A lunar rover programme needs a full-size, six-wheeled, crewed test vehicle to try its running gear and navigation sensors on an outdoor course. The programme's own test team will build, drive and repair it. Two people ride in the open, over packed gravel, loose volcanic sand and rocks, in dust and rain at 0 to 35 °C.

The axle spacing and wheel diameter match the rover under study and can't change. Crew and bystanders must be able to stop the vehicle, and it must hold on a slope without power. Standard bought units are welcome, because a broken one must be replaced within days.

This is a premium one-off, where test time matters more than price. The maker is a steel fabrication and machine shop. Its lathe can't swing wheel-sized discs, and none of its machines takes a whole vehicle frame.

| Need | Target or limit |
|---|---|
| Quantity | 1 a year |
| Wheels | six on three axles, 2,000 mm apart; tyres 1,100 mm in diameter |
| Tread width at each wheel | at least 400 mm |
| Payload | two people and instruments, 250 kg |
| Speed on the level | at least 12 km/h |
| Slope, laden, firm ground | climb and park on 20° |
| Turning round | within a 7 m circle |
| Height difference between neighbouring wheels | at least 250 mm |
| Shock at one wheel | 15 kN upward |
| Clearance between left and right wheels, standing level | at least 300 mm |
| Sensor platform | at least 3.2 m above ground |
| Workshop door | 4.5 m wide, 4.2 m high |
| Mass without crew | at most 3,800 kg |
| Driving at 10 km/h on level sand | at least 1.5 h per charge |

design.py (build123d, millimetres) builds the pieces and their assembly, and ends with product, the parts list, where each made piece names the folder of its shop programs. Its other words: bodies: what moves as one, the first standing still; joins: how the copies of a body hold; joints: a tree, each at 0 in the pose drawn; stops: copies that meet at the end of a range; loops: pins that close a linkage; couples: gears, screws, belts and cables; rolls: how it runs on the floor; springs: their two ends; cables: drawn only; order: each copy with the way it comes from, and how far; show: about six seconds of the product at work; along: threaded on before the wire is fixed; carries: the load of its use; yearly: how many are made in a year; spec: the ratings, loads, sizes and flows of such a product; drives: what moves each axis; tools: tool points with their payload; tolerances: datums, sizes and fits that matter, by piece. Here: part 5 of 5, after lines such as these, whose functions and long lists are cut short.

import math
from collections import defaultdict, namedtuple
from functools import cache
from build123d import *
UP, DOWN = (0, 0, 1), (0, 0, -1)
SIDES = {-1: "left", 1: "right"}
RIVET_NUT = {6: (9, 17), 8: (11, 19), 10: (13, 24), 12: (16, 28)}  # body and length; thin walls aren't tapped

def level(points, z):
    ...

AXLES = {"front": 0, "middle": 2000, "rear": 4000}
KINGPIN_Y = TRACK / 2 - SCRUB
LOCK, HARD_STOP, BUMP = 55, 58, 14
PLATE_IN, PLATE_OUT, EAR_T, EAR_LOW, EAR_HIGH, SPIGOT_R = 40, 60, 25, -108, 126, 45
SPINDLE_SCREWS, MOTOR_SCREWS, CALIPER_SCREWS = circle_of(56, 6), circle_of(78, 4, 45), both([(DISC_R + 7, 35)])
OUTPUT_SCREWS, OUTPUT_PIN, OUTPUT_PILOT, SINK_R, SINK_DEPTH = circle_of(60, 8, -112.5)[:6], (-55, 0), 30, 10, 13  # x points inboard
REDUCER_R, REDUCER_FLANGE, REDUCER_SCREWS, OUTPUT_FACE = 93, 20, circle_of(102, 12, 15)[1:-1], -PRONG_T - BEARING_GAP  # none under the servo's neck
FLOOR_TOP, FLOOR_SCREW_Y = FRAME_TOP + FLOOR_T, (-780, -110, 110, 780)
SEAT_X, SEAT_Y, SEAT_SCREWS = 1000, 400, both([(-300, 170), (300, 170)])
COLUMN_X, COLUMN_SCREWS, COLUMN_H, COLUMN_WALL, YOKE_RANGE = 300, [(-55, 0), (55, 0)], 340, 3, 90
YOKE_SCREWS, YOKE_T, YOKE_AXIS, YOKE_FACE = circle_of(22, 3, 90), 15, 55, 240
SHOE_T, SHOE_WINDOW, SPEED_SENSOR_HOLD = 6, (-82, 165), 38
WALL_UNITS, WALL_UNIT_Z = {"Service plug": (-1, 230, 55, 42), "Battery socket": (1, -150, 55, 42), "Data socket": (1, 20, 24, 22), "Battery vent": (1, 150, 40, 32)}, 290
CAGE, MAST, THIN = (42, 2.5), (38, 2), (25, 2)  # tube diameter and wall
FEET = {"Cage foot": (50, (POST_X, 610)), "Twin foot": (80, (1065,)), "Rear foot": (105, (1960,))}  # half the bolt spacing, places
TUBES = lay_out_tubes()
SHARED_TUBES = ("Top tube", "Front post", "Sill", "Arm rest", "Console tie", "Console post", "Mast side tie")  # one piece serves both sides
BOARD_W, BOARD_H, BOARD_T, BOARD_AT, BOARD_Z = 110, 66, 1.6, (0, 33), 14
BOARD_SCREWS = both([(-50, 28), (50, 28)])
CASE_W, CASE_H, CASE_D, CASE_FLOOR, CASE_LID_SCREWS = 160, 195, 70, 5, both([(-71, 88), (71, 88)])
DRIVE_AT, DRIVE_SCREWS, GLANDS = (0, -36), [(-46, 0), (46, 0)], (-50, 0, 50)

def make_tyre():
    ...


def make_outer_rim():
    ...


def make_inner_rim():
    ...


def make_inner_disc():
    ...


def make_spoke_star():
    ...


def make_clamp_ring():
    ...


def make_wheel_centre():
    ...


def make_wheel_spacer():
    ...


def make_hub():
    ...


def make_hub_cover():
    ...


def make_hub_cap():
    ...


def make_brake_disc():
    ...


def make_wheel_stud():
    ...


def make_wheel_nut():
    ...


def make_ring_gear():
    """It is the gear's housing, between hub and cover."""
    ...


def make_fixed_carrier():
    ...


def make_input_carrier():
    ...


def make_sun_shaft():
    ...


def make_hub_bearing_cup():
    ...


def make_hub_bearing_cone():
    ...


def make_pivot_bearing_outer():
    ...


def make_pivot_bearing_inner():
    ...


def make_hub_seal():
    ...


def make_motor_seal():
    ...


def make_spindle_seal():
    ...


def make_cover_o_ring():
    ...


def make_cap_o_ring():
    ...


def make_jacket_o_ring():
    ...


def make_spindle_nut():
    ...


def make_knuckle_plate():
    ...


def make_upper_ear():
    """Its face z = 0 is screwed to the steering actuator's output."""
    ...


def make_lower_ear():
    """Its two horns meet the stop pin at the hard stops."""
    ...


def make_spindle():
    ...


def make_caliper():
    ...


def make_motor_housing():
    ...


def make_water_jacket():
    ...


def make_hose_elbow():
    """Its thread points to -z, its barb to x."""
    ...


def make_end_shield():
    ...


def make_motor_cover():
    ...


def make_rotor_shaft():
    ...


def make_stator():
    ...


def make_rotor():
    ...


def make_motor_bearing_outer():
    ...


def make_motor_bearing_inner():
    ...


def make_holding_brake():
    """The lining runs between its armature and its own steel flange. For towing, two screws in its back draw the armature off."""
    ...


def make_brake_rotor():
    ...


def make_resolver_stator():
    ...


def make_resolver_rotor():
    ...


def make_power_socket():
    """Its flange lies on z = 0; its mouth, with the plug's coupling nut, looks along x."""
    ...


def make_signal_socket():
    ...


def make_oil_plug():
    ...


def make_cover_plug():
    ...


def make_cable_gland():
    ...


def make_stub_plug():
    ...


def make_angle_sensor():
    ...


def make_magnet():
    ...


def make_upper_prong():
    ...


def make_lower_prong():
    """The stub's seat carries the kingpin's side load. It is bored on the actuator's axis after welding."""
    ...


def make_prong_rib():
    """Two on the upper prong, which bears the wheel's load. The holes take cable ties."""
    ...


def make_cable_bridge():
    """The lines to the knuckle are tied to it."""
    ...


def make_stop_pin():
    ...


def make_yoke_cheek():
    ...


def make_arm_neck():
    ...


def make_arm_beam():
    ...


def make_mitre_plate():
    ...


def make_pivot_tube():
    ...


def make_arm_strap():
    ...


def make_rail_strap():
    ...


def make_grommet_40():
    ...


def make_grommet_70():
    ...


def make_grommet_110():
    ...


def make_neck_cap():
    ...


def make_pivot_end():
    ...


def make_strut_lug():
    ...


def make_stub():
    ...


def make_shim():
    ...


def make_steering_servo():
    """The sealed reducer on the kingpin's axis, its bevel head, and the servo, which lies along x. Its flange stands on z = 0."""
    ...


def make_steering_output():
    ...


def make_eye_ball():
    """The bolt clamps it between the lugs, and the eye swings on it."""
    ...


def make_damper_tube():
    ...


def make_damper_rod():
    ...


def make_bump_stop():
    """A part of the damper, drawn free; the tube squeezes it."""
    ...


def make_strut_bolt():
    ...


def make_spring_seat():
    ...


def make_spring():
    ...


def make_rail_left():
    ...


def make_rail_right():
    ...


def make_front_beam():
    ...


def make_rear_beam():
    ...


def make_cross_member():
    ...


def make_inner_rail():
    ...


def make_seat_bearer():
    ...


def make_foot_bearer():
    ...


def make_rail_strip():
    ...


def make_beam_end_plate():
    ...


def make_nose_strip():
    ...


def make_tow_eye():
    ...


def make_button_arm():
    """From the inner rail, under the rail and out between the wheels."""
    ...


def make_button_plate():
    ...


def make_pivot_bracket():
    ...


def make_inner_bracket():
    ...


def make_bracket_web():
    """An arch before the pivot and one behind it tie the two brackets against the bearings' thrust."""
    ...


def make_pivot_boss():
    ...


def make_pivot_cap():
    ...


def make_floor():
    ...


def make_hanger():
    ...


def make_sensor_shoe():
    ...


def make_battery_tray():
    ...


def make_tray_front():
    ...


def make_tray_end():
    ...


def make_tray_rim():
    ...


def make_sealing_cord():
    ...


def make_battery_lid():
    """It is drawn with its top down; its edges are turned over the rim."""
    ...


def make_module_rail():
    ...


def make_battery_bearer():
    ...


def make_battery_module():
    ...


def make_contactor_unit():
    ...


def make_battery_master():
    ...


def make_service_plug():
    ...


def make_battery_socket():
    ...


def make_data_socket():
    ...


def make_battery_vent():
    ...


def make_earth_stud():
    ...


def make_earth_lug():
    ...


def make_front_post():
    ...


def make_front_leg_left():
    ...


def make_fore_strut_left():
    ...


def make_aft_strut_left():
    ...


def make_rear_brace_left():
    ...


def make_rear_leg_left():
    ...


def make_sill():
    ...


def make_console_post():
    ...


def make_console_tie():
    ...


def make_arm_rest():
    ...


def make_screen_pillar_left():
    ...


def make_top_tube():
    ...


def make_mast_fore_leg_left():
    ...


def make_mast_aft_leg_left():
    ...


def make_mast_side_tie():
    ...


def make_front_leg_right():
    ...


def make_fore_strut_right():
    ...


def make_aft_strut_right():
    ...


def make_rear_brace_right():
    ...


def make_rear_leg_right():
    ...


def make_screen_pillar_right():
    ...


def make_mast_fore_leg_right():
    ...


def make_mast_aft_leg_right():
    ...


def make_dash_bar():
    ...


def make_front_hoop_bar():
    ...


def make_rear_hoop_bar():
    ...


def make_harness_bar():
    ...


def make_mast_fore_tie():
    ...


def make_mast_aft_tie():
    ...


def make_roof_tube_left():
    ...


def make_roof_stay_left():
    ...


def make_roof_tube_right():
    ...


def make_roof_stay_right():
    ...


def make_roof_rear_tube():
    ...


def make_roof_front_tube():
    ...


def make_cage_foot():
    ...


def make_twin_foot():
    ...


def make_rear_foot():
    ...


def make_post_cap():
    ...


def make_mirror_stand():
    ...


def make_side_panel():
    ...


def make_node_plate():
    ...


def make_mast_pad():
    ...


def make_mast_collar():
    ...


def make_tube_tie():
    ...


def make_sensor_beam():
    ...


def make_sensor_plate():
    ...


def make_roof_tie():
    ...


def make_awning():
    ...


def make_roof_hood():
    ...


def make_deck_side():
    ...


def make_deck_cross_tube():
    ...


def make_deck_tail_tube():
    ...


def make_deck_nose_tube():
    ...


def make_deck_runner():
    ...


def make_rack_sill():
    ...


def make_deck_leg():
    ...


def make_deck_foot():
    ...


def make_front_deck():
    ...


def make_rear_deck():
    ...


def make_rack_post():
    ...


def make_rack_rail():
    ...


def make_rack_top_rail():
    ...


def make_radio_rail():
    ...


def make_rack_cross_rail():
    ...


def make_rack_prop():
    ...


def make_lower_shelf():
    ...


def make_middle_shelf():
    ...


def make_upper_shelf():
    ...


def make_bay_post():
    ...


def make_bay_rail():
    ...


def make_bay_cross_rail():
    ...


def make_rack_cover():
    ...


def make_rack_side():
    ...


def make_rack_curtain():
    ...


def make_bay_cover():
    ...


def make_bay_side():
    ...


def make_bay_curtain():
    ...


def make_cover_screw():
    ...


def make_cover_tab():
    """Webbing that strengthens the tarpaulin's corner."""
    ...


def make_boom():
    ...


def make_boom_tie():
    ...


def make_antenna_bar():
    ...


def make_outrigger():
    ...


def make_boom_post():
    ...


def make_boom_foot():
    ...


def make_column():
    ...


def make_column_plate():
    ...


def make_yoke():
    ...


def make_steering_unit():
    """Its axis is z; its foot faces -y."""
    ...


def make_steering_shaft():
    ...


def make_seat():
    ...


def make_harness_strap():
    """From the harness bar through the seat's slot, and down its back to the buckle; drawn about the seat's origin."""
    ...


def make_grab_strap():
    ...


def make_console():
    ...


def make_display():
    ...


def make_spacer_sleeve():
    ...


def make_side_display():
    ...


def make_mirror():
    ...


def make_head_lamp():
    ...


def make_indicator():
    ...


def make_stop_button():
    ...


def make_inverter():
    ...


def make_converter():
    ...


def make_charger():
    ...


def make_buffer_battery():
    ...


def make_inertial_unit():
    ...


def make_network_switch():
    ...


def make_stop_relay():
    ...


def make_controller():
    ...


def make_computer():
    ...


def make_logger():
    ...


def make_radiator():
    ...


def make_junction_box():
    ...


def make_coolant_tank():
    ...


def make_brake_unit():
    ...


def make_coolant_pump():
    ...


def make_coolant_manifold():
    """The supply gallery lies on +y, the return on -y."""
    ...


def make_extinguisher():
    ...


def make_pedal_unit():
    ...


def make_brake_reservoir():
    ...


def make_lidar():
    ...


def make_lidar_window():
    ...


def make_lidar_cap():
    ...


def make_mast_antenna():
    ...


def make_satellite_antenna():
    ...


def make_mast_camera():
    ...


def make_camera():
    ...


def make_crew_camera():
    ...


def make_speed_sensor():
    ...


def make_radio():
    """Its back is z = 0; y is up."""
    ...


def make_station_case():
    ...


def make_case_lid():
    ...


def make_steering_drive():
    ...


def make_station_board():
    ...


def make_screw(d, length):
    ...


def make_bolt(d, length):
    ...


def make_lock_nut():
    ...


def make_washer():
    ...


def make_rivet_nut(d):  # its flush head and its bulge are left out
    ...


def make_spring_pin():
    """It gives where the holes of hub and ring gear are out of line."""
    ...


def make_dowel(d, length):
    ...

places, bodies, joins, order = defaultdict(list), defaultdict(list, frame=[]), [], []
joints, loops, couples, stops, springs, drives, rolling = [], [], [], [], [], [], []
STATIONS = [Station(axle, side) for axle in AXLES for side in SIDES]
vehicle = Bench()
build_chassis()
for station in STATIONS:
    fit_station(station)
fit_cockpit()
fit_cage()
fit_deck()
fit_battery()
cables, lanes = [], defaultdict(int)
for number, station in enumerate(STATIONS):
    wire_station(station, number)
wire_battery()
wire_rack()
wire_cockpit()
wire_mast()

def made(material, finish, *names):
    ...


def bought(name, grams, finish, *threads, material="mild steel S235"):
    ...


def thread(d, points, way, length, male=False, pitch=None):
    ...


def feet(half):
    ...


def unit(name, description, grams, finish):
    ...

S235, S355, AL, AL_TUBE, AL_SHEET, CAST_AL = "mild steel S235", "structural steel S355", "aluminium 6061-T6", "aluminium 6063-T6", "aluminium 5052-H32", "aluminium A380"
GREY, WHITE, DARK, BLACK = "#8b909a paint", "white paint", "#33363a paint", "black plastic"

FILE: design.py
GEAR_SET = "two-stage planetary reducer gear set 51.2:1, 2.5 kN m, module 1.5, ring 96, suns 12 and 20"
SERVO = "sealed steering actuator IP67: cycloidal reducer size 125 with main bearing, bevel head, 484:1, servo 1.5 kW 350 V with brake and encoder"
MOTOR, DAMPER = "frameless permanent-magnet motor 170 x 80, 10 kW 350 V, with thermistor", "coil-over damper, stroke 225, with rebound buffer, bump stop and spherical eyes for M16"
OUTER_WHEEL, INNER_WHEEL = "farm rim W8 x 28 with turned bolting ring and tyre 250/75-28 fitted", "farm disc wheel W8 x 28, 5 on 235, with tyre 250/75-28 fitted"
LIDAR, COLUMN = "spinning lidar 165 x 141, 48 V 22 W", "steer-by-wire column unit 24 V with angle sensor and end stops"
BRAKE, RESOLVER = "spring-applied brake 32 N m, 24 V 30 W, with steel flange and two release screws", "frameless reluctance resolver size 29"
PIVOT_BEARING = "spherical plain bearing GE 40 UK-2RS, 40 x 62 x 28, sealed, maintenance-free"
ROOF_FRAME = [name for name in places if name.startswith("Roof") and name in TUBES]

pieces = {
    **made(S355, GREY, "Rail left", "Rail right", "Cross member", "Front beam", "Rear beam", "Inner rail", "Seat bearer", "Foot bearer", "Rail strip",
           "Pivot bracket", "Inner bracket", "Bracket web", "Pivot boss", "Strut lug"),
    **made(S355, "#c9ccd1 paint", "Beam end plate", "Nose strip", "Knuckle plate", "Upper ear", "Lower ear", "Upper prong", "Lower prong", "Prong rib", "Yoke cheek", "Cable bridge"),
    **made(S355, "#d0704a paint", "Tow eye", "Button arm", "Button plate"),
    **made(S355, DARK, "Arm neck", "Arm beam", "Mitre plate", "Pivot tube", "Pivot end", "Neck cap"),
    **made(S235, WHITE, *(name for name in places if (name in TUBES or name in SHARED_TUBES) and name not in ROOF_FRAME),
           *FEET, "Post cap", "Mast pad", "Mast collar", "Column", "Column plate"),
    **made(S235, GREY, *ROOF_FRAME, "Side panel", "Node plate"),
    **made("alloy steel 42CrMo4", "blackened steel", "Stub", "Spindle", "Rotor shaft", "Stop pin"),  # quenched and tempered as sold
    **made("steel C45", "steel", "Brake disc"),
    **made("stainless steel 304", "steel", "Shim"),
    **made("spring steel", "#1c1d20 paint", "Spring"),
    **made("aluminium 7075-T6", "black anodised aluminium", "Hub"),
    **made(AL, "black anodised aluminium", "Wheel centre", "Wheel spacer", "Hub cover", "Yoke"),
    **made(AL, DARK, "Pivot cap"),
    **made(AL, "#b98c34 paint", "Spoke star"),
    **made(AL, "#80202a paint", "Clamp ring"),
    **made(AL, "#2f7fd0 paint", "Hub cap"),
    **made(AL, "aluminium", "Motor housing", "Water jacket", "End shield", "Motor cover", "Mirror stand", "Sensor plate", "Sensor shoe", "Deck foot", "Boom foot"),
    **made(AL, "aluminium", "Deck side", "Deck cross tube", "Deck tail tube", "Deck nose tube", "Deck runner", "Rack sill", "Deck leg",
           "Rack post", "Rack rail", "Rack top rail", "Radio rail", "Rack cross rail", "Rack prop"),
    **made(AL_TUBE, "aluminium", "Hanger", "Sensor beam", "Bay post", "Bay rail", "Bay cross rail", "Boom", "Boom tie", "Antenna bar", "Outrigger", "Boom post"),
    **made(AL_SHEET, "aluminium", "Floor", "Front deck", "Rear deck", "Lower shelf", "Middle shelf", "Upper shelf"),
    **made(AL_SHEET, "#16181d paint", "Battery tray", "Tray front", "Tray end", "Battery lid"),
    **made(AL, "#16181d paint", "Tray rim", "Module rail", "Battery bearer"),
    **made("fabric", "#a5a396 fabric", "Awning", "Roof hood"),
    **made("fabric", "#8f9295 fabric", "Rack side", "Bay cover", "Bay side"),
    **made("fabric", "#d8d8d4 fabric", "Rack cover", "Rack curtain"),
    **made("fabric", "#e9e6cf fabric", "Bay curtain"),
    **made("fabric", "#17181a fabric", "Cover tab"),
    **made("FR4", "green", "Station board"),

    "Tyre": bought(OUTER_WHEEL, 30000, "#383a3a rubber", material="rubber NR"),
    "Outer rim": bought(OUTER_WHEEL, 20000, "#f1eee2 paint"),
    "Inner tyre": bought(INNER_WHEEL, 30000, "#383a3a rubber", material="rubber NR"),
    "Inner rim": bought(INNER_WHEEL, 16000, "#f1eee2 paint"),
    "Inner disc": bought(INNER_WHEEL, 10000, DARK),
    **{name: bought(GEAR_SET, grams, "steel", material="case-hardening steel 16MnCr5")
       for name, grams in (("Ring gear", 7000), ("Fixed carrier", 4700), ("Input carrier", 2000), ("Sun shaft", 570))},
    "Hub bearing cup": bought("taper roller bearing 32015, 75 x 115 x 25", 310, "steel", material="bearing steel 100Cr6"),
    "Hub bearing cone": bought("taper roller bearing 32015, 75 x 115 x 25", 600, "steel", material="bearing steel 100Cr6"),
    "Pivot bearing outer": bought(PIVOT_BEARING, 150, "steel", material="bearing steel 100Cr6"),
    "Pivot bearing inner": bought(PIVOT_BEARING, 170, "chrome", material="bearing steel 100Cr6"),
    "Motor bearing outer": {"bought": "BEARING 6205"},
    "Motor bearing inner": {"bought": "BEARING 6205"},
    "Hub seal": bought("shaft seal 88 x 120 x 12", 70, "black rubber", material="rubber NBR"),
    "Motor seal": bought("shaft seal 25 x 42 x 7", 10, "black rubber", material="rubber FKM"),
    "Spindle seal": bought("shaft seal 30 x 47 x 7", 12, "black rubber", material="rubber FKM"),
    "Cover O-ring": {"bought": "ORING 147x3"},
    "Cap O-ring": {"bought": "ORING 120x3"},
    "Jacket O-ring": {"bought": "ORING 185x3"},
    "Hose elbow": bought("swivel hose elbow M14 x 1.5 for 8 bore hose, with its clip", 45, "nickel", thread(14, [(0, 0, 0)], DOWN, 7, True), material="stainless steel 304"),
    "Cover plug": bought("screw plug M20 x 1.5 with sealing ring", 25, "zinc steel", thread(20, [(0, 0, 0)], DOWN, 6, True)),
    "Wheel stud": bought("wheel stud M16 x 70, class 10.9", 105, "zinc steel", thread(16, [(0, 0, 44)], DOWN, 70, True), material="bolt steel 23MnB4"),
    "Spring pin": bought("slotted spring pin ISO 8752 8 x 24", 6, "blackened steel", material="spring steel"),
    "Wheel nut": bought("flange nut DIN 6923 M16, class 10", 45, "zinc steel", thread(16, [(0, 0, 0)], UP, 16), material="bolt steel 23MnB4"),
    "Strut bolt": bought("hexagon bolt ISO 4014 M16 x 90, class 10.9", 175, "zinc steel", thread(16, [(0, 0, -52)], DOWN, 38, True), material="bolt steel 23MnB4"),
    "Oil plug": bought("magnetic oil plug M20 x 1.5 with sealing ring and relief valve", 55, "zinc steel", thread(20, [(0, 0, 0)], DOWN, 11, True)),
    "Spindle nut": bought("self-locking ring nut KM14, M70 x 2", 230, "steel", thread(70, [(0, 0, 0)], UP, 12, pitch=2)),
    "Caliper": bought("hydraulic disc brake caliper, four pistons, with pads", 2600, DARK, thread(12, level(CALIPER_SCREWS, PLATE_OUT), UP, 22), material="aluminium A356"),
    "Stator": bought(MOTOR, 8600, "copper", material="electrical steel M270-35A"),
    "Rotor": bought(MOTOR, 4300, "blackened steel", material="electrical steel M270-35A"),
    "Holding brake": bought(BRAKE, 3300, "zinc steel"),
    "Brake rotor": bought(BRAKE, 300, "blackened steel"),
    "Resolver stator": bought(RESOLVER, 260, "steel", material="electrical steel M270-35A"),
    "Resolver rotor": bought(RESOLVER, 80, "steel", material="electrical steel M270-35A"),
    "Power socket": bought("angled flange socket M40 with keyed plug, three poles, earth and screen, 630 V 75 A, IP67", 380, "nickel", material="zinc"),
    "Signal socket": bought("keyed signal socket M20, 12 poles", 40, "nickel", thread(20, [(0, 0, 0)], DOWN, 5, True), material="brass C360"),
    "Cable gland": bought("cable gland M20 with insert for several leads", 12, BLACK, thread(20, [(0, 0, 0)], DOWN, 5, True), material="PA6"),
    "Stub plug": bought("blanking plug M18 x 1", 45, "zinc steel", thread(18, [(0, 0, 0)], DOWN, 12, True)),
    "Angle sensor": bought("absolute magnetic angle sensor M18 x 1, 5 V, 14 bit", 90, "nickel", thread(18, [(0, 0, 0)], DOWN, 13, True), material="stainless steel 304"),
    "Magnet": {"bought": "MAGNET 10x3"},  # magnetised across its diameter
    "Steering servo": bought(SERVO, 15000, "aluminium", material=CAST_AL),
    "Steering output": bought(SERVO, 8000, "steel", thread(12, level(OUTPUT_SCREWS, OUTPUT_FACE), UP, 22), material="alloy steel 42CrMo4"),
    "Damper tube": bought(DAMPER, 3400, "zinc steel", thread(60, [(0, 0, 52)], UP, 130, True, 2)),
    "Damper rod": bought(DAMPER, 2100, "chrome", material="steel C45"),
    "Eye ball": bought(DAMPER, 110, "chrome", material="bearing steel 100Cr6"),
    "Bump stop": bought(DAMPER, 43, "#d9c27a rubber", material="foam"),  # cellular polyurethane
    "Spring seat": bought("threaded spring seat M60 x 2 for a coil-over damper", 380, "black anodised aluminium", thread(60, [(0, 0, -16)], UP, 24, pitch=2), material=AL),
    "Station case": bought("die-cast enclosure 160 x 195 x 70, IP66", 800, "aluminium", thread(4, level(CASE_LID_SCREWS, CASE_D), DOWN, 12),
                           *(thread(d, [(x0 + x, y0 + y, BOARD_Z) for x, y in points], DOWN, 10) for (x0, y0), points, d in ((BOARD_AT, BOARD_SCREWS, 3), (DRIVE_AT, DRIVE_SCREWS, 4))),
                           *(thread(20, [(way * CASE_W / 2, y, 50) for y in GLANDS], (-way, 0, 0), 5) for way in SIDES), material=CAST_AL),
    "Case lid": bought("die-cast enclosure lid 160 x 195 with gasket", 380, "aluminium", material=CAST_AL),
    "Steering drive": bought("servo drive 350 V 9 A with safe torque off and brake output", 260, BLACK, material=CAST_AL),
    "Battery module": bought("lithium-ion battery module 44 V 86 Ah, 250 A, 500 A peak, with cell monitor, protection and thermistors", 29000, "#27427a paint", material=AL_SHEET),
    "Contactor unit": bought("battery disconnect unit 350 V 250 A, 500 A peak, with fuse, two contactors, precharge, current sensor and insulation monitor", 9000,
                             "#e2571e plastic", material="PA6-GF30 V0"),
    "Battery master": bought("battery management master 24 V 6 W for 96 cells, with contactor outputs, interlock and CAN", 600, BLACK, material="PA6-GF30 V0"),
    **{name: bought(f"{description}, with gasket, IP67", grams, finish, feet(WALL_UNITS[name][3]), material="PA6-GF30 V0") for name, description, grams, finish in (
        ("Service plug", "manual service disconnect 350 V 250 A, 500 A peak, with interlock", 700, "#e2571e plastic"),
        ("Battery socket", "keyed two-pole socket and plug 350 V 250 A, 500 A peak, with interlock", 600, "#e2571e plastic"),
        ("Data socket", "keyed socket and plug 24 V, 12 poles", 80, BLACK),
        ("Battery vent", "pressure vent with bursting disc", 90, BLACK))},
    "Sealing cord": bought("round sealing cord 4, joined into a ring", 75, "black rubber", material="rubber EPDM"),
    "Earth lug": bought("crimp lug 16 mm2 for M6, with toothed face", 12, "tin", material="copper"),
    "Earth stud": bought("aluminium weld stud M8 with nut and ring terminal", 7, "aluminium", material=AL_SHEET),
    **unit("Inverter", "traction inverter 350 V 75 A, water cooled, with resolver input and safe torque off", 6000, "#3a3d42 paint"),
    **unit("Radiator", "radiator 3 kW with fan 24 V 60 W", 3500, "#202326 paint"),
    **unit("Junction box", "high-voltage distribution box 350 V 250 A, 500 A peak, with line filter and 15 fused, interlocked sockets", 9500, "aluminium"),
    **unit("Coolant tank", "coolant header tank 3 l on its stand", 3500, "#e8e4dc plastic"),
    **unit("Brake unit", "electro-hydraulic brake unit 24 V 300 W, two circuits of three channels, with reservoir and separating pistons for the pedal", 9000, "aluminium"),
    **unit("Coolant pump", "coolant pump 24 V 80 W", 1800, BLACK),
    **unit("Coolant manifold", "coolant manifold with two galleries of six ports and balancing orifices", 1200, "aluminium"),
    **unit("Buffer battery", "lead buffer battery 24 V 60 Ah with fuse", 38000, BLACK),
    **unit("Charger", "on-board charger 6.6 kW with inlet", 11000, "aluminium"),
    **unit("Converter", "converter 350 V to 24 V 100 A with fused outputs", 15000, "#1d2026 paint"),
    **unit("Extinguisher", "fire extinguisher 3 kg in its holder", 5500, "#a52a1a paint"),
    **unit("Inertial unit", "inertial and satellite navigation unit 24 V 12 W", 900, "#a52a1a paint"),
    **unit("Network switch", "network switch 24 V 120 W, ten ports, with power over Ethernet", 2500, BLACK),
    **unit("Stop relay", "fused distribution box 24 V 100 A with 40 sockets M12, CAN hub, two-channel safety relay and radio stop receiver", 2800, BLACK),
    **unit("Controller", "real-time vehicle controller 24 V 50 W", 3500, "aluminium"),
    **unit("Computer", "fanless perception computer 24 V 250 W", 9000, BLACK),
    **unit("Logger", "data logger 24 V 10 W", 1100, "aluminium"),
    **unit("Pedal unit", "pedal unit 24 V with by-wire accelerator, brake pedal and tandem master cylinder", 2500, BLACK),
    **unit("Brake reservoir", "twin-chamber brake fluid reservoir in its guard", 2400, "#c9c6b8 paint"),
    **unit("Lidar", LIDAR, 1500, "white paint"),
    "Lidar window": bought(LIDAR, 1200, "#173a78 plastic", material="PC"),
    "Lidar cap": bought(LIDAR, 800, "white paint", material=CAST_AL),
    **unit("Mast antenna", "satellite navigation antenna 5 V, 130 across", 350, "white plastic"),
    **unit("Mast camera", "Ethernet camera 48 V 5 W", 350, "aluminium"),
    "Satellite antenna": bought("satellite navigation antenna 5 V, 200 across", 550, "white plastic", feet(20), material="ASA"),
    "Camera": bought("Ethernet camera 48 V 4 W", 250, BLACK, feet(20), material=CAST_AL),
    "Crew camera": bought("wide-angle Ethernet camera 48 V 4 W with a tilting head", 250, BLACK, feet(20), material=CAST_AL),
    "Speed sensor": bought("optical ground speed sensor 24 V 20 W", 500, "aluminium", feet(SPEED_SENSOR_HOLD), material=CAST_AL),
    "Radio": bought("outdoor radio access point 48 V 25 W with two rod antennas", 2600, "#e4e2dc plastic", material="ASA"),
    "Seat": bought("bucket seat on rails, with lap belt and buckle", 17000, "#1b1c20 fabric", material="foam"),
    "Harness strap": bought("harness shoulder strap, 75 wide, with adjuster and tongue", 380, "#1b2f9a fabric", material="fabric"),
    "Grab strap": bought("webbing grab strap, 75 wide", 120, "#1b2f9a fabric", material="fabric"),
    "Tube tie": bought("cable tie 8 x 200", 3, BLACK, material="PA6"),
    "Steering unit": bought(COLUMN, 3500, "white paint", thread(8, [(0, -YOKE_AXIS, z) for z, _ in COLUMN_SCREWS], (0, 1, 0), 14), material=CAST_AL),
    "Steering shaft": bought(COLUMN, 1200, "steel", thread(6, level(YOKE_SCREWS, YOKE_FACE), DOWN, 14)),
    "Console": bought("arm-rest console 24 V with drive selector and two-channel stop button", 900, "white paint", thread(6, [(-21.1, 0, 0)], (-1, 0, 0), 8.9), material=CAST_AL),
    "Display": bought("display 15 inch 24 V 20 W on a tube saddle", 2300, BLACK, thread(8, [(0, 0, CAGE[0] / 2)], UP, 20), material="ABS"),
    "Side display": bought("display 9 inch 24 V 8 W", 600, BLACK, feet(50), material="ABS"),
    "Mirror": bought("truck mirror 290 x 170 on a folding ball joint, M8", 1100, "#2c2d30 plastic", thread(8, [(0, 0, 0)], DOWN, 12, True), material="ASA"),
    "Head lamp": bought("LED head lamp 24 V 20 W", 800, "#dfe6ee plastic", thread(6, [(0, 0, 0)], DOWN, 14), material="PC"),
    "Indicator": bought("LED indicator lamp 24 V 3 W", 130, "#e8661e plastic", thread(6, [(0, 0, 0)], DOWN, 14), material="PC"),
    "Stop button": bought("two-channel emergency stop button 24 V 3 A in its box", 180, "#d02a1e plastic", material="PC"),
    "Roof tie": bought("webbing tie 24 wide", 6, "#a5a396 fabric", material="fabric"),
    "Arm strap": bought("cable tie band 12 x 600", 12, BLACK, material="PA6"),
    "Rail strap": bought("cable tie band 12 x 700", 14, "white plastic", material="PA6"),
    **{f"Grommet {d}": bought(f"cable grommet for a {d} hole", grams, "black rubber", material="rubber EPDM") for d, grams in ((40, 7), (70, 11), (110, 18))},
    "Cover screw": bought("tarpaulin screw M6 x 20, head 22", 10, "steel", thread(6, [(0, 0, 0)], DOWN, 20, True), material="stainless steel 304"),
    "Spacer sleeve": bought("spacer sleeve 14 x 8.4 x 42", 32, "steel"),
    **{f"Rivet nut M{d}": bought(f"flush-head rivet nut M{d}", grams, "zinc steel", thread(d, [(0, 0, -length / 2)], DOWN, length / 2), material="cold-heading steel C10C")
       for (d, (_, length)), grams in zip(RIVET_NUT.items(), (4, 6, 10, 18))},
    "Lock nut M16": {"bought": "ISO7040 M16"},
    "Washer M16": {"bought": "ISO7089 M16"},  # hardened, 300 HV
    **{name: {"bought": f"{standard} {name.split()[1]}"} for kind, standard in (("Screw", "ISO4762"), ("Bolt", "ISO4017"), ("Dowel", "ISO2338"))
       for name in places if name.startswith(kind + " ")},
}


# What the tarpaulins don't cover has housing and plugs to IP65, where no higher class is named.
for exposed in ("Inverter", "Radiator", "Junction box", "Brake unit", "Coolant pump", "Converter", "Inertial unit", "Network switch", "Stop relay", "Pedal unit",
                "Lidar", "Lidar window", "Lidar cap", "Mast antenna", "Mast camera", "Satellite antenna", "Camera", "Crew camera", "Speed sensor", "Radio",
                "Steering unit", "Steering shaft", "Console", "Display", "Side display", "Head lamp", "Indicator", "Stop button",
                "Signal socket", "Angle sensor", "Cable gland"):
    pieces[exposed]["bought"] += ", IP65"


def copies(name, piece):
    return [place * piece for place in places[name]]


if __name__ == "__main__":
    assembly = Compound(children=[
        *copies("Rail left", make_rail_left()),  # Rail left
        *copies("Cross member", make_cross_member()),  # Cross member
        *copies("Rail right", make_rail_right()),  # Rail right
        *copies("Front beam", make_front_beam()),  # Front beam
        *copies("Rear beam", make_rear_beam()),  # Rear beam
        *copies("Inner rail", make_inner_rail()),  # Inner rail
        *copies("Seat bearer", make_seat_bearer()),  # Seat bearer
        *copies("Foot bearer", make_foot_bearer()),  # Foot bearer
        *copies("Rail strip", make_rail_strip()),  # Rail strip
        *copies("Button arm", make_button_arm()),  # Button arm
        *copies("Button plate", make_button_plate()),  # Button plate
        *copies("Beam end plate", make_beam_end_plate()),  # Beam end plate
        *copies("Nose strip", make_nose_strip()),  # Nose strip
        *copies("Tow eye", make_tow_eye()),  # Tow eye
        *copies("Inner bracket", make_inner_bracket()),  # Inner bracket
        *copies("Pivot bracket", make_pivot_bracket()),  # Pivot bracket
        *copies("Pivot boss", make_pivot_boss()),  # Pivot boss
        *copies("Bracket web", make_bracket_web()),  # Bracket web
        *copies("Strut lug", make_strut_lug()),  # Strut lug
        *copies("Rivet nut M6", make_rivet_nut(6)),  # Rivet nut M6
        *copies("Rivet nut M8", make_rivet_nut(8)),  # Rivet nut M8
        *copies("Rivet nut M10", make_rivet_nut(10)),  # Rivet nut M10
        *copies("Earth lug", make_earth_lug()),  # Earth lug
        *copies("Rivet nut M12", make_rivet_nut(12)),  # Rivet nut M12
        *copies("Rail strap", make_rail_strap()),  # Rail strap
        *copies("Arm neck", make_arm_neck()),  # Arm neck
        *copies("Mitre plate", make_mitre_plate()),  # Mitre plate
        *copies("Arm beam", make_arm_beam()),  # Arm beam
        *copies("Pivot tube", make_pivot_tube()),  # Pivot tube
        *copies("Pivot end", make_pivot_end()),  # Pivot end
        *copies("Neck cap", make_neck_cap()),  # Neck cap
        *copies("Yoke cheek", make_yoke_cheek()),  # Yoke cheek
        *copies("Cable bridge", make_cable_bridge()),  # Cable bridge
        *copies("Lower prong", make_lower_prong()),  # Lower prong
        *copies("Upper prong", make_upper_prong()),  # Upper prong
        *copies("Prong rib", make_prong_rib()),  # Prong rib
        *copies("Arm strap", make_arm_strap()),  # Arm strap
        *copies("Magnet", make_magnet()),  # Magnet
        *copies("Pivot bearing outer", make_pivot_bearing_outer()),  # Pivot bearing outer
        *copies("Pivot bearing inner", make_pivot_bearing_inner()),  # Pivot bearing inner
        *copies("Knuckle plate", make_knuckle_plate()),  # Knuckle plate
        *copies("Upper ear", make_upper_ear()),  # Upper ear
        *copies("Lower ear", make_lower_ear()),  # Lower ear
        *copies("Spindle", make_spindle()),  # Spindle
        *copies("Spindle seal", make_spindle_seal()),  # Spindle seal
        *copies("Steering servo", make_steering_servo()),  # Steering servo
        *copies("Steering output", make_steering_output()),  # Steering output
        *copies("Stub", make_stub()),  # Stub
        *copies("Angle sensor", make_angle_sensor()),  # Angle sensor
        *copies("Stop pin", make_stop_pin()),  # Stop pin
        *copies("Motor housing", make_motor_housing()),  # Motor housing
        *copies("Jacket O-ring", make_jacket_o_ring()),  # Jacket O-ring
        *copies("Water jacket", make_water_jacket()),  # Water jacket
        *copies("Hose elbow", make_hose_elbow()),  # Hose elbow
        *copies("Stator", make_stator()),  # Stator
        *copies("Power socket", make_power_socket()),  # Power socket
        *copies("Rotor shaft", make_rotor_shaft()),  # Rotor shaft
        *copies("Rotor", make_rotor()),  # Rotor
        *copies("Motor bearing outer", make_motor_bearing_outer()),  # Motor bearing outer
        *copies("Motor bearing inner", make_motor_bearing_inner()),  # Motor bearing inner
        *copies("Motor seal", make_motor_seal()),  # Motor seal
        *copies("End shield", make_end_shield()),  # End shield
        *copies("Resolver stator", make_resolver_stator()),  # Resolver stator
        *copies("Resolver rotor", make_resolver_rotor()),  # Resolver rotor
        *copies("Holding brake", make_holding_brake()),  # Holding brake
        *copies("Brake rotor", make_brake_rotor()),  # Brake rotor
        *copies("Motor cover", make_motor_cover()),  # Motor cover
        *copies("Cover plug", make_cover_plug()),  # Cover plug
        *copies("Signal socket", make_signal_socket()),  # Signal socket
        *copies("Hub", make_hub()),  # Hub
        *copies("Hub bearing cup", make_hub_bearing_cup()),  # Hub bearing cup
        *copies("Hub bearing cone", make_hub_bearing_cone()),  # Hub bearing cone
        *copies("Hub seal", make_hub_seal()),  # Hub seal
        *copies("Cover O-ring", make_cover_o_ring()),  # Cover O-ring
        *copies("Brake disc", make_brake_disc()),  # Brake disc
        *copies("Spindle nut", make_spindle_nut()),  # Spindle nut
        *copies("Ring gear", make_ring_gear()),  # Ring gear
        *copies("Fixed carrier", make_fixed_carrier()),  # Fixed carrier
        *copies("Input carrier", make_input_carrier()),  # Input carrier
        *copies("Sun shaft", make_sun_shaft()),  # Sun shaft
        *copies("Hub cover", make_hub_cover()),  # Hub cover
        *copies("Cap O-ring", make_cap_o_ring()),  # Cap O-ring
        *copies("Oil plug", make_oil_plug()),  # Oil plug
        *copies("Hub cap", make_hub_cap()),  # Hub cap
        *copies("Caliper", make_caliper()),  # Caliper
        *copies("Shim", make_shim()),  # Shim
        *copies("Stub plug", make_stub_plug()),  # Stub plug
        *copies("Pivot cap", make_pivot_cap()),  # Pivot cap
        *copies("Damper tube", make_damper_tube()),  # Damper tube
        *copies("Damper rod", make_damper_rod()),  # Damper rod
        *copies("Bump stop", make_bump_stop()),  # Bump stop
        *copies("Eye ball", make_eye_ball()),  # Eye ball
        *copies("Spring", make_spring()),  # Spring
        *copies("Spring seat", make_spring_seat()),  # Spring seat
        *copies("Strut bolt", make_strut_bolt()),  # Strut bolt
        *copies("Washer M16", make_washer()),  # Washer M16
        *copies("Lock nut M16", make_lock_nut()),  # Lock nut M16
        *copies("Station case", make_station_case()),  # Station case
        *copies("Steering drive", make_steering_drive()),  # Steering drive
        *copies("Station board", make_station_board()),  # Station board
        *copies("Cable gland", make_cable_gland()),  # Cable gland
        *copies("Case lid", make_case_lid()),  # Case lid
        *copies("Inner rim", make_inner_rim()),  # Inner rim
        *copies("Inner disc", make_inner_disc()),  # Inner disc
        *copies("Inner tyre", make_tyre()),  # Inner tyre
        *copies("Wheel spacer", make_wheel_spacer()),  # Wheel spacer
        *copies("Wheel stud", make_wheel_stud()),  # Wheel stud
        *copies("Outer rim", make_outer_rim()),  # Outer rim
        *copies("Tyre", make_tyre()),  # Tyre
        *copies("Spoke star", make_spoke_star()),  # Spoke star
        *copies("Wheel centre", make_wheel_centre()),  # Wheel centre
        *copies("Clamp ring", make_clamp_ring()),  # Clamp ring
        *copies("Wheel nut", make_wheel_nut()),  # Wheel nut
        *copies("Floor", make_floor()),  # Floor
        *copies("Pedal unit", make_pedal_unit()),  # Pedal unit
        *copies("Brake reservoir", make_brake_reservoir()),  # Brake reservoir
        *copies("Seat", make_seat()),  # Seat
        *copies("Column plate", make_column_plate()),  # Column plate
        *copies("Column", make_column()),  # Column
        *copies("Steering unit", make_steering_unit()),  # Steering unit
        *copies("Steering shaft", make_steering_shaft()),  # Steering shaft
        *copies("Yoke", make_yoke()),  # Yoke
        *copies("Sensor shoe", make_sensor_shoe()),  # Sensor shoe
        *copies("Hanger", make_hanger()),  # Hanger
        *copies("Speed sensor", make_speed_sensor()),  # Speed sensor
        *copies("Stop button", make_stop_button()),  # Stop button
        *copies("Cage foot", make_cage_foot()),  # Cage foot
        *copies("Twin foot", make_twin_foot()),  # Twin foot
        *copies("Rear foot", make_rear_foot()),  # Rear foot
        *copies("Front post", make_front_post()),  # Front post
        *copies("Front leg left", make_front_leg_left()),  # Front leg left
        *copies("Fore strut left", make_fore_strut_left()),  # Fore strut left
        *copies("Aft strut left", make_aft_strut_left()),  # Aft strut left
        *copies("Rear brace left", make_rear_brace_left()),  # Rear brace left
        *copies("Rear leg left", make_rear_leg_left()),  # Rear leg left

        *copies("Sill", make_sill()),  # Sill
        *copies("Console post", make_console_post()),  # Console post
        *copies("Console tie", make_console_tie()),  # Console tie
        *copies("Arm rest", make_arm_rest()),  # Arm rest
        *copies("Post cap", make_post_cap()),  # Post cap
        *copies("Screen pillar left", make_screen_pillar_left()),  # Screen pillar left
        *copies("Top tube", make_top_tube()),  # Top tube
        *copies("Node plate", make_node_plate()),  # Node plate
        *copies("Mast fore leg left", make_mast_fore_leg_left()),  # Mast fore leg left
        *copies("Mast collar", make_mast_collar()),  # Mast collar
        *copies("Mast aft leg left", make_mast_aft_leg_left()),  # Mast aft leg left
        *copies("Mast side tie", make_mast_side_tie()),  # Mast side tie
        *copies("Mast pad", make_mast_pad()),  # Mast pad
        *copies("Front leg right", make_front_leg_right()),  # Front leg right
        *copies("Fore strut right", make_fore_strut_right()),  # Fore strut right
        *copies("Aft strut right", make_aft_strut_right()),  # Aft strut right
        *copies("Rear brace right", make_rear_brace_right()),  # Rear brace right
        *copies("Rear leg right", make_rear_leg_right()),  # Rear leg right
        *copies("Screen pillar right", make_screen_pillar_right()),  # Screen pillar right
        *copies("Mast fore leg right", make_mast_fore_leg_right()),  # Mast fore leg right
        *copies("Mast aft leg right", make_mast_aft_leg_right()),  # Mast aft leg right
        *copies("Dash bar", make_dash_bar()),  # Dash bar
        *copies("Front hoop bar", make_front_hoop_bar()),  # Front hoop bar
        *copies("Rear hoop bar", make_rear_hoop_bar()),  # Rear hoop bar
        *copies("Harness bar", make_harness_bar()),  # Harness bar
        *copies("Mast fore tie", make_mast_fore_tie()),  # Mast fore tie
        *copies("Mast aft tie", make_mast_aft_tie()),  # Mast aft tie
        *copies("Spacer sleeve", make_spacer_sleeve()),  # Spacer sleeve
        *copies("Roof tube left", make_roof_tube_left()),  # Roof tube left
        *copies("Roof stay left", make_roof_stay_left()),  # Roof stay left
        *copies("Roof tube right", make_roof_tube_right()),  # Roof tube right
        *copies("Roof stay right", make_roof_stay_right()),  # Roof stay right
        *copies("Roof rear tube", make_roof_rear_tube()),  # Roof rear tube
        *copies("Roof front tube", make_roof_front_tube()),  # Roof front tube
        *copies("Side panel", make_side_panel()),  # Side panel
        *copies("Side display", make_side_display()),  # Side display
        *copies("Head lamp", make_head_lamp()),  # Head lamp
        *copies("Indicator", make_indicator()),  # Indicator
        *copies("Mirror stand", make_mirror_stand()),  # Mirror stand
        *copies("Mirror", make_mirror()),  # Mirror
        *copies("Console", make_console()),  # Console
        *copies("Display", make_display()),  # Display
        *copies("Harness strap", make_harness_strap()),  # Harness strap
        *copies("Grab strap", make_grab_strap()),  # Grab strap
        *copies("Tube tie", make_tube_tie()),  # Tube tie
        *copies("Roof tie", make_roof_tie()),  # Roof tie
        *copies("Awning", make_awning()),  # Awning
        *copies("Roof hood", make_roof_hood()),  # Roof hood
        *copies("Sensor plate", make_sensor_plate()),  # Sensor plate
        *copies("Sensor beam", make_sensor_beam()),  # Sensor beam
        *copies("Grommet 40", make_grommet_40()),  # Grommet 40
        *copies("Lidar", make_lidar()),  # Lidar
        *copies("Lidar window", make_lidar_window()),  # Lidar window
        *copies("Lidar cap", make_lidar_cap()),  # Lidar cap
        *copies("Mast antenna", make_mast_antenna()),  # Mast antenna
        *copies("Mast camera", make_mast_camera()),  # Mast camera
        *copies("Deck cross tube", make_deck_cross_tube()),  # Deck cross tube
        *copies("Deck tail tube", make_deck_tail_tube()),  # Deck tail tube
        *copies("Deck side", make_deck_side()),  # Deck side
        *copies("Deck runner", make_deck_runner()),  # Deck runner
        *copies("Rack sill", make_rack_sill()),  # Rack sill
        *copies("Deck nose tube", make_deck_nose_tube()),  # Deck nose tube
        *copies("Deck leg", make_deck_leg()),  # Deck leg
        *copies("Deck foot", make_deck_foot()),  # Deck foot
        *copies("Front deck", make_front_deck()),  # Front deck
        *copies("Rear deck", make_rear_deck()),  # Rear deck
        *copies("Earth stud", make_earth_stud()),  # Earth stud
        *copies("Rack post", make_rack_post()),  # Rack post
        *copies("Rack rail", make_rack_rail()),  # Rack rail
        *copies("Rack cross rail", make_rack_cross_rail()),  # Rack cross rail
        *copies("Lower shelf", make_lower_shelf()),  # Lower shelf
        *copies("Radio rail", make_radio_rail()),  # Radio rail
        *copies("Rack prop", make_rack_prop()),  # Rack prop
        *copies("Middle shelf", make_middle_shelf()),  # Middle shelf
        *copies("Upper shelf", make_upper_shelf()),  # Upper shelf
        *copies("Rack top rail", make_rack_top_rail()),  # Rack top rail
        *copies("Bay post", make_bay_post()),  # Bay post
        *copies("Bay rail", make_bay_rail()),  # Bay rail
        *copies("Bay cross rail", make_bay_cross_rail()),  # Bay cross rail
        *copies("Grommet 70", make_grommet_70()),  # Grommet 70
        *copies("Grommet 110", make_grommet_110()),  # Grommet 110
        *copies("Computer", make_computer()),  # Computer
        *copies("Controller", make_controller()),  # Controller
        *copies("Logger", make_logger()),  # Logger
        *copies("Network switch", make_network_switch()),  # Network switch
        *copies("Stop relay", make_stop_relay()),  # Stop relay
        *copies("Extinguisher", make_extinguisher()),  # Extinguisher
        *copies("Inertial unit", make_inertial_unit()),  # Inertial unit
        *copies("Converter", make_converter()),  # Converter
        *copies("Coolant manifold", make_coolant_manifold()),  # Coolant manifold
        *copies("Inverter", make_inverter()),  # Inverter
        *copies("Buffer battery", make_buffer_battery()),  # Buffer battery
        *copies("Charger", make_charger()),  # Charger
        *copies("Radiator", make_radiator()),  # Radiator
        *copies("Junction box", make_junction_box()),  # Junction box
        *copies("Brake unit", make_brake_unit()),  # Brake unit
        *copies("Coolant tank", make_coolant_tank()),  # Coolant tank
        *copies("Coolant pump", make_coolant_pump()),  # Coolant pump
        *copies("Rack cover", make_rack_cover()),  # Rack cover
        *copies("Rack side", make_rack_side()),  # Rack side
        *copies("Rack curtain", make_rack_curtain()),  # Rack curtain
        *copies("Cover tab", make_cover_tab()),  # Cover tab
        *copies("Bay cover", make_bay_cover()),  # Bay cover
        *copies("Bay side", make_bay_side()),  # Bay side
        *copies("Bay curtain", make_bay_curtain()),  # Bay curtain
        *copies("Cover screw", make_cover_screw()),  # Cover screw
        *copies("Radio", make_radio()),  # Radio
        *copies("Boom", make_boom()),  # Boom
        *copies("Boom tie", make_boom_tie()),  # Boom tie
        *copies("Antenna bar", make_antenna_bar()),  # Antenna bar
        *copies("Outrigger", make_outrigger()),  # Outrigger
        *copies("Boom post", make_boom_post()),  # Boom post
        *copies("Boom foot", make_boom_foot()),  # Boom foot
        *copies("Satellite antenna", make_satellite_antenna()),  # Satellite antenna
        *copies("Crew camera", make_crew_camera()),  # Crew camera
        *copies("Camera", make_camera()),  # Camera
        *copies("Battery tray", make_battery_tray()),  # Battery tray
        *copies("Tray front", make_tray_front()),  # Tray front
        *copies("Tray end", make_tray_end()),  # Tray end
        *copies("Module rail", make_module_rail()),  # Module rail
        *copies("Battery bearer", make_battery_bearer()),  # Battery bearer
        *copies("Tray rim", make_tray_rim()),  # Tray rim
        *copies("Service plug", make_service_plug()),  # Service plug
        *copies("Battery socket", make_battery_socket()),  # Battery socket
        *copies("Data socket", make_data_socket()),  # Data socket
        *copies("Battery vent", make_battery_vent()),  # Battery vent
        *copies("Contactor unit", make_contactor_unit()),  # Contactor unit
        *copies("Battery master", make_battery_master()),  # Battery master
        *copies("Battery module", make_battery_module()),  # Battery module
        *copies("Sealing cord", make_sealing_cord()),  # Sealing cord
        *copies("Battery lid", make_battery_lid()),  # Battery lid
        *copies("Bolt M8x35", make_bolt(8, 35)),  # Bolt M8x35
        *copies("Spring pin", make_spring_pin()),  # Spring pin
        *copies("Dowel 10x20", make_dowel(10, 20)),  # Dowel 10x20
        *copies("Screw M3x8", make_screw(3, 8)),  # Screw M3x8
        *copies("Screw M4x12", make_screw(4, 12)),  # Screw M4x12
        *copies("Screw M5x12", make_screw(5, 12)),  # Screw M5x12
        *copies("Screw M5x16", make_screw(5, 16)),  # Screw M5x16
        *copies("Screw M5x30", make_screw(5, 30)),  # Screw M5x30
        *copies("Screw M6x12", make_screw(6, 12)),  # Screw M6x12
        *copies("Screw M6x16", make_screw(6, 16)),  # Screw M6x16
        *copies("Screw M6x20", make_screw(6, 20)),  # Screw M6x20
        *copies("Screw M6x25", make_screw(6, 25)),  # Screw M6x25
        *copies("Screw M6x65", make_screw(6, 65)),  # Screw M6x65
        *copies("Screw M6x100", make_screw(6, 100)),  # Screw M6x100
        *copies("Screw M8x12", make_screw(8, 12)),  # Screw M8x12
        *copies("Screw M8x20", make_screw(8, 20)),  # Screw M8x20
        *copies("Screw M8x25", make_screw(8, 25)),  # Screw M8x25
        *copies("Screw M8x35", make_screw(8, 35)),  # Screw M8x35
        *copies("Screw M8x40", make_screw(8, 40)),  # Screw M8x40
        *copies("Screw M8x55", make_screw(8, 55)),  # Screw M8x55
        *copies("Screw M8x130", make_screw(8, 130)),  # Screw M8x130
        *copies("Screw M10x30", make_screw(10, 30)),  # Screw M10x30
        *copies("Screw M10x40", make_screw(10, 40)),  # Screw M10x40
        *copies("Screw M12x30", make_screw(12, 30)),  # Screw M12x30
        *copies("Screw M12x40", make_screw(12, 40)),  # Screw M12x40
        *copies("Screw M16x55", make_screw(16, 55)),  # Screw M16x55
    ])


def each(joint, value):
    """A move of one joint at every station."""
    return {f"{s.name} {joint}": value(s) for s in STATIONS}


SPOT_TURN = round(math.degrees(math.atan2(AXLES["middle"], KINGPIN_Y)), 1)  # end wheels tangent to a circle about the middle

product = {
    "name": "Six-wheel lunar rover running testbed",
    "yearly": 1,
    "pieces": pieces,
    "bodies": bodies,
    "joins": joins,
    "joints": joints,
    "loops": loops,
    "couples": couples,
    "stops": stops,
    "springs": springs,
    "drives": drives,
    "tools": [{"on": "Floor-1", "at": [SEAT_X, 0, FLOOR_TOP], "payload_kg": 250}],  # two people and their instruments
    "rolls": {"along": [-1, 0, 0], "wheels": rolling},
    "cables": cables,
    "order": order,
    "tolerances": {"together": [["Knuckle plate", "Spindle"]]},  # bolted up in pairs to ream the dowel holes, and marked
    "carries": [{"on": ["Seat-1"], "newtons": 1000}, {"on": ["Seat-2"], "newtons": 1000}],
    "show": [
        {"move": {"roll": 1700}, "seconds": 1.6},
        {"move": {**each("steering", lambda s: {"front": 35, "middle": 0, "rear": -35}[s.axle]), "yoke": 70}, "seconds": 1.2},
        {"move": {**each("steering", lambda s: {"front": 1, "middle": 0, "rear": -1}[s.axle] * s.side * SPOT_TURN), "yoke": 0}, "seconds": 1.4},
        {"move": each("steering", lambda s: -30), "seconds": 1.2},
        {"move": {**each("steering", lambda s: 0), **each("suspension", lambda s: BUMP * (s.axle == "front")), "roll": 2400}, "seconds": 1.2},
        {"move": {**each("suspension", lambda s: BUMP * (s.axle == "middle")), "roll": 3100}, "seconds": 0.8},
        {"move": {**each("suspension", lambda s: BUMP * (s.axle == "rear")), "roll": 3800}, "seconds": 0.8},
        {"move": {**each("suspension", lambda s: 0), "roll": 4500}, "seconds": 0.8},
    ],
    "spec": {"grams": 3000000,
             "volts": 350,  # the battery's; the station boards see 24 V only
             "loads": [{"on": "Hub-1", "newtons": 15000, "way": [0, 0, 1]}]},  # a bump
}
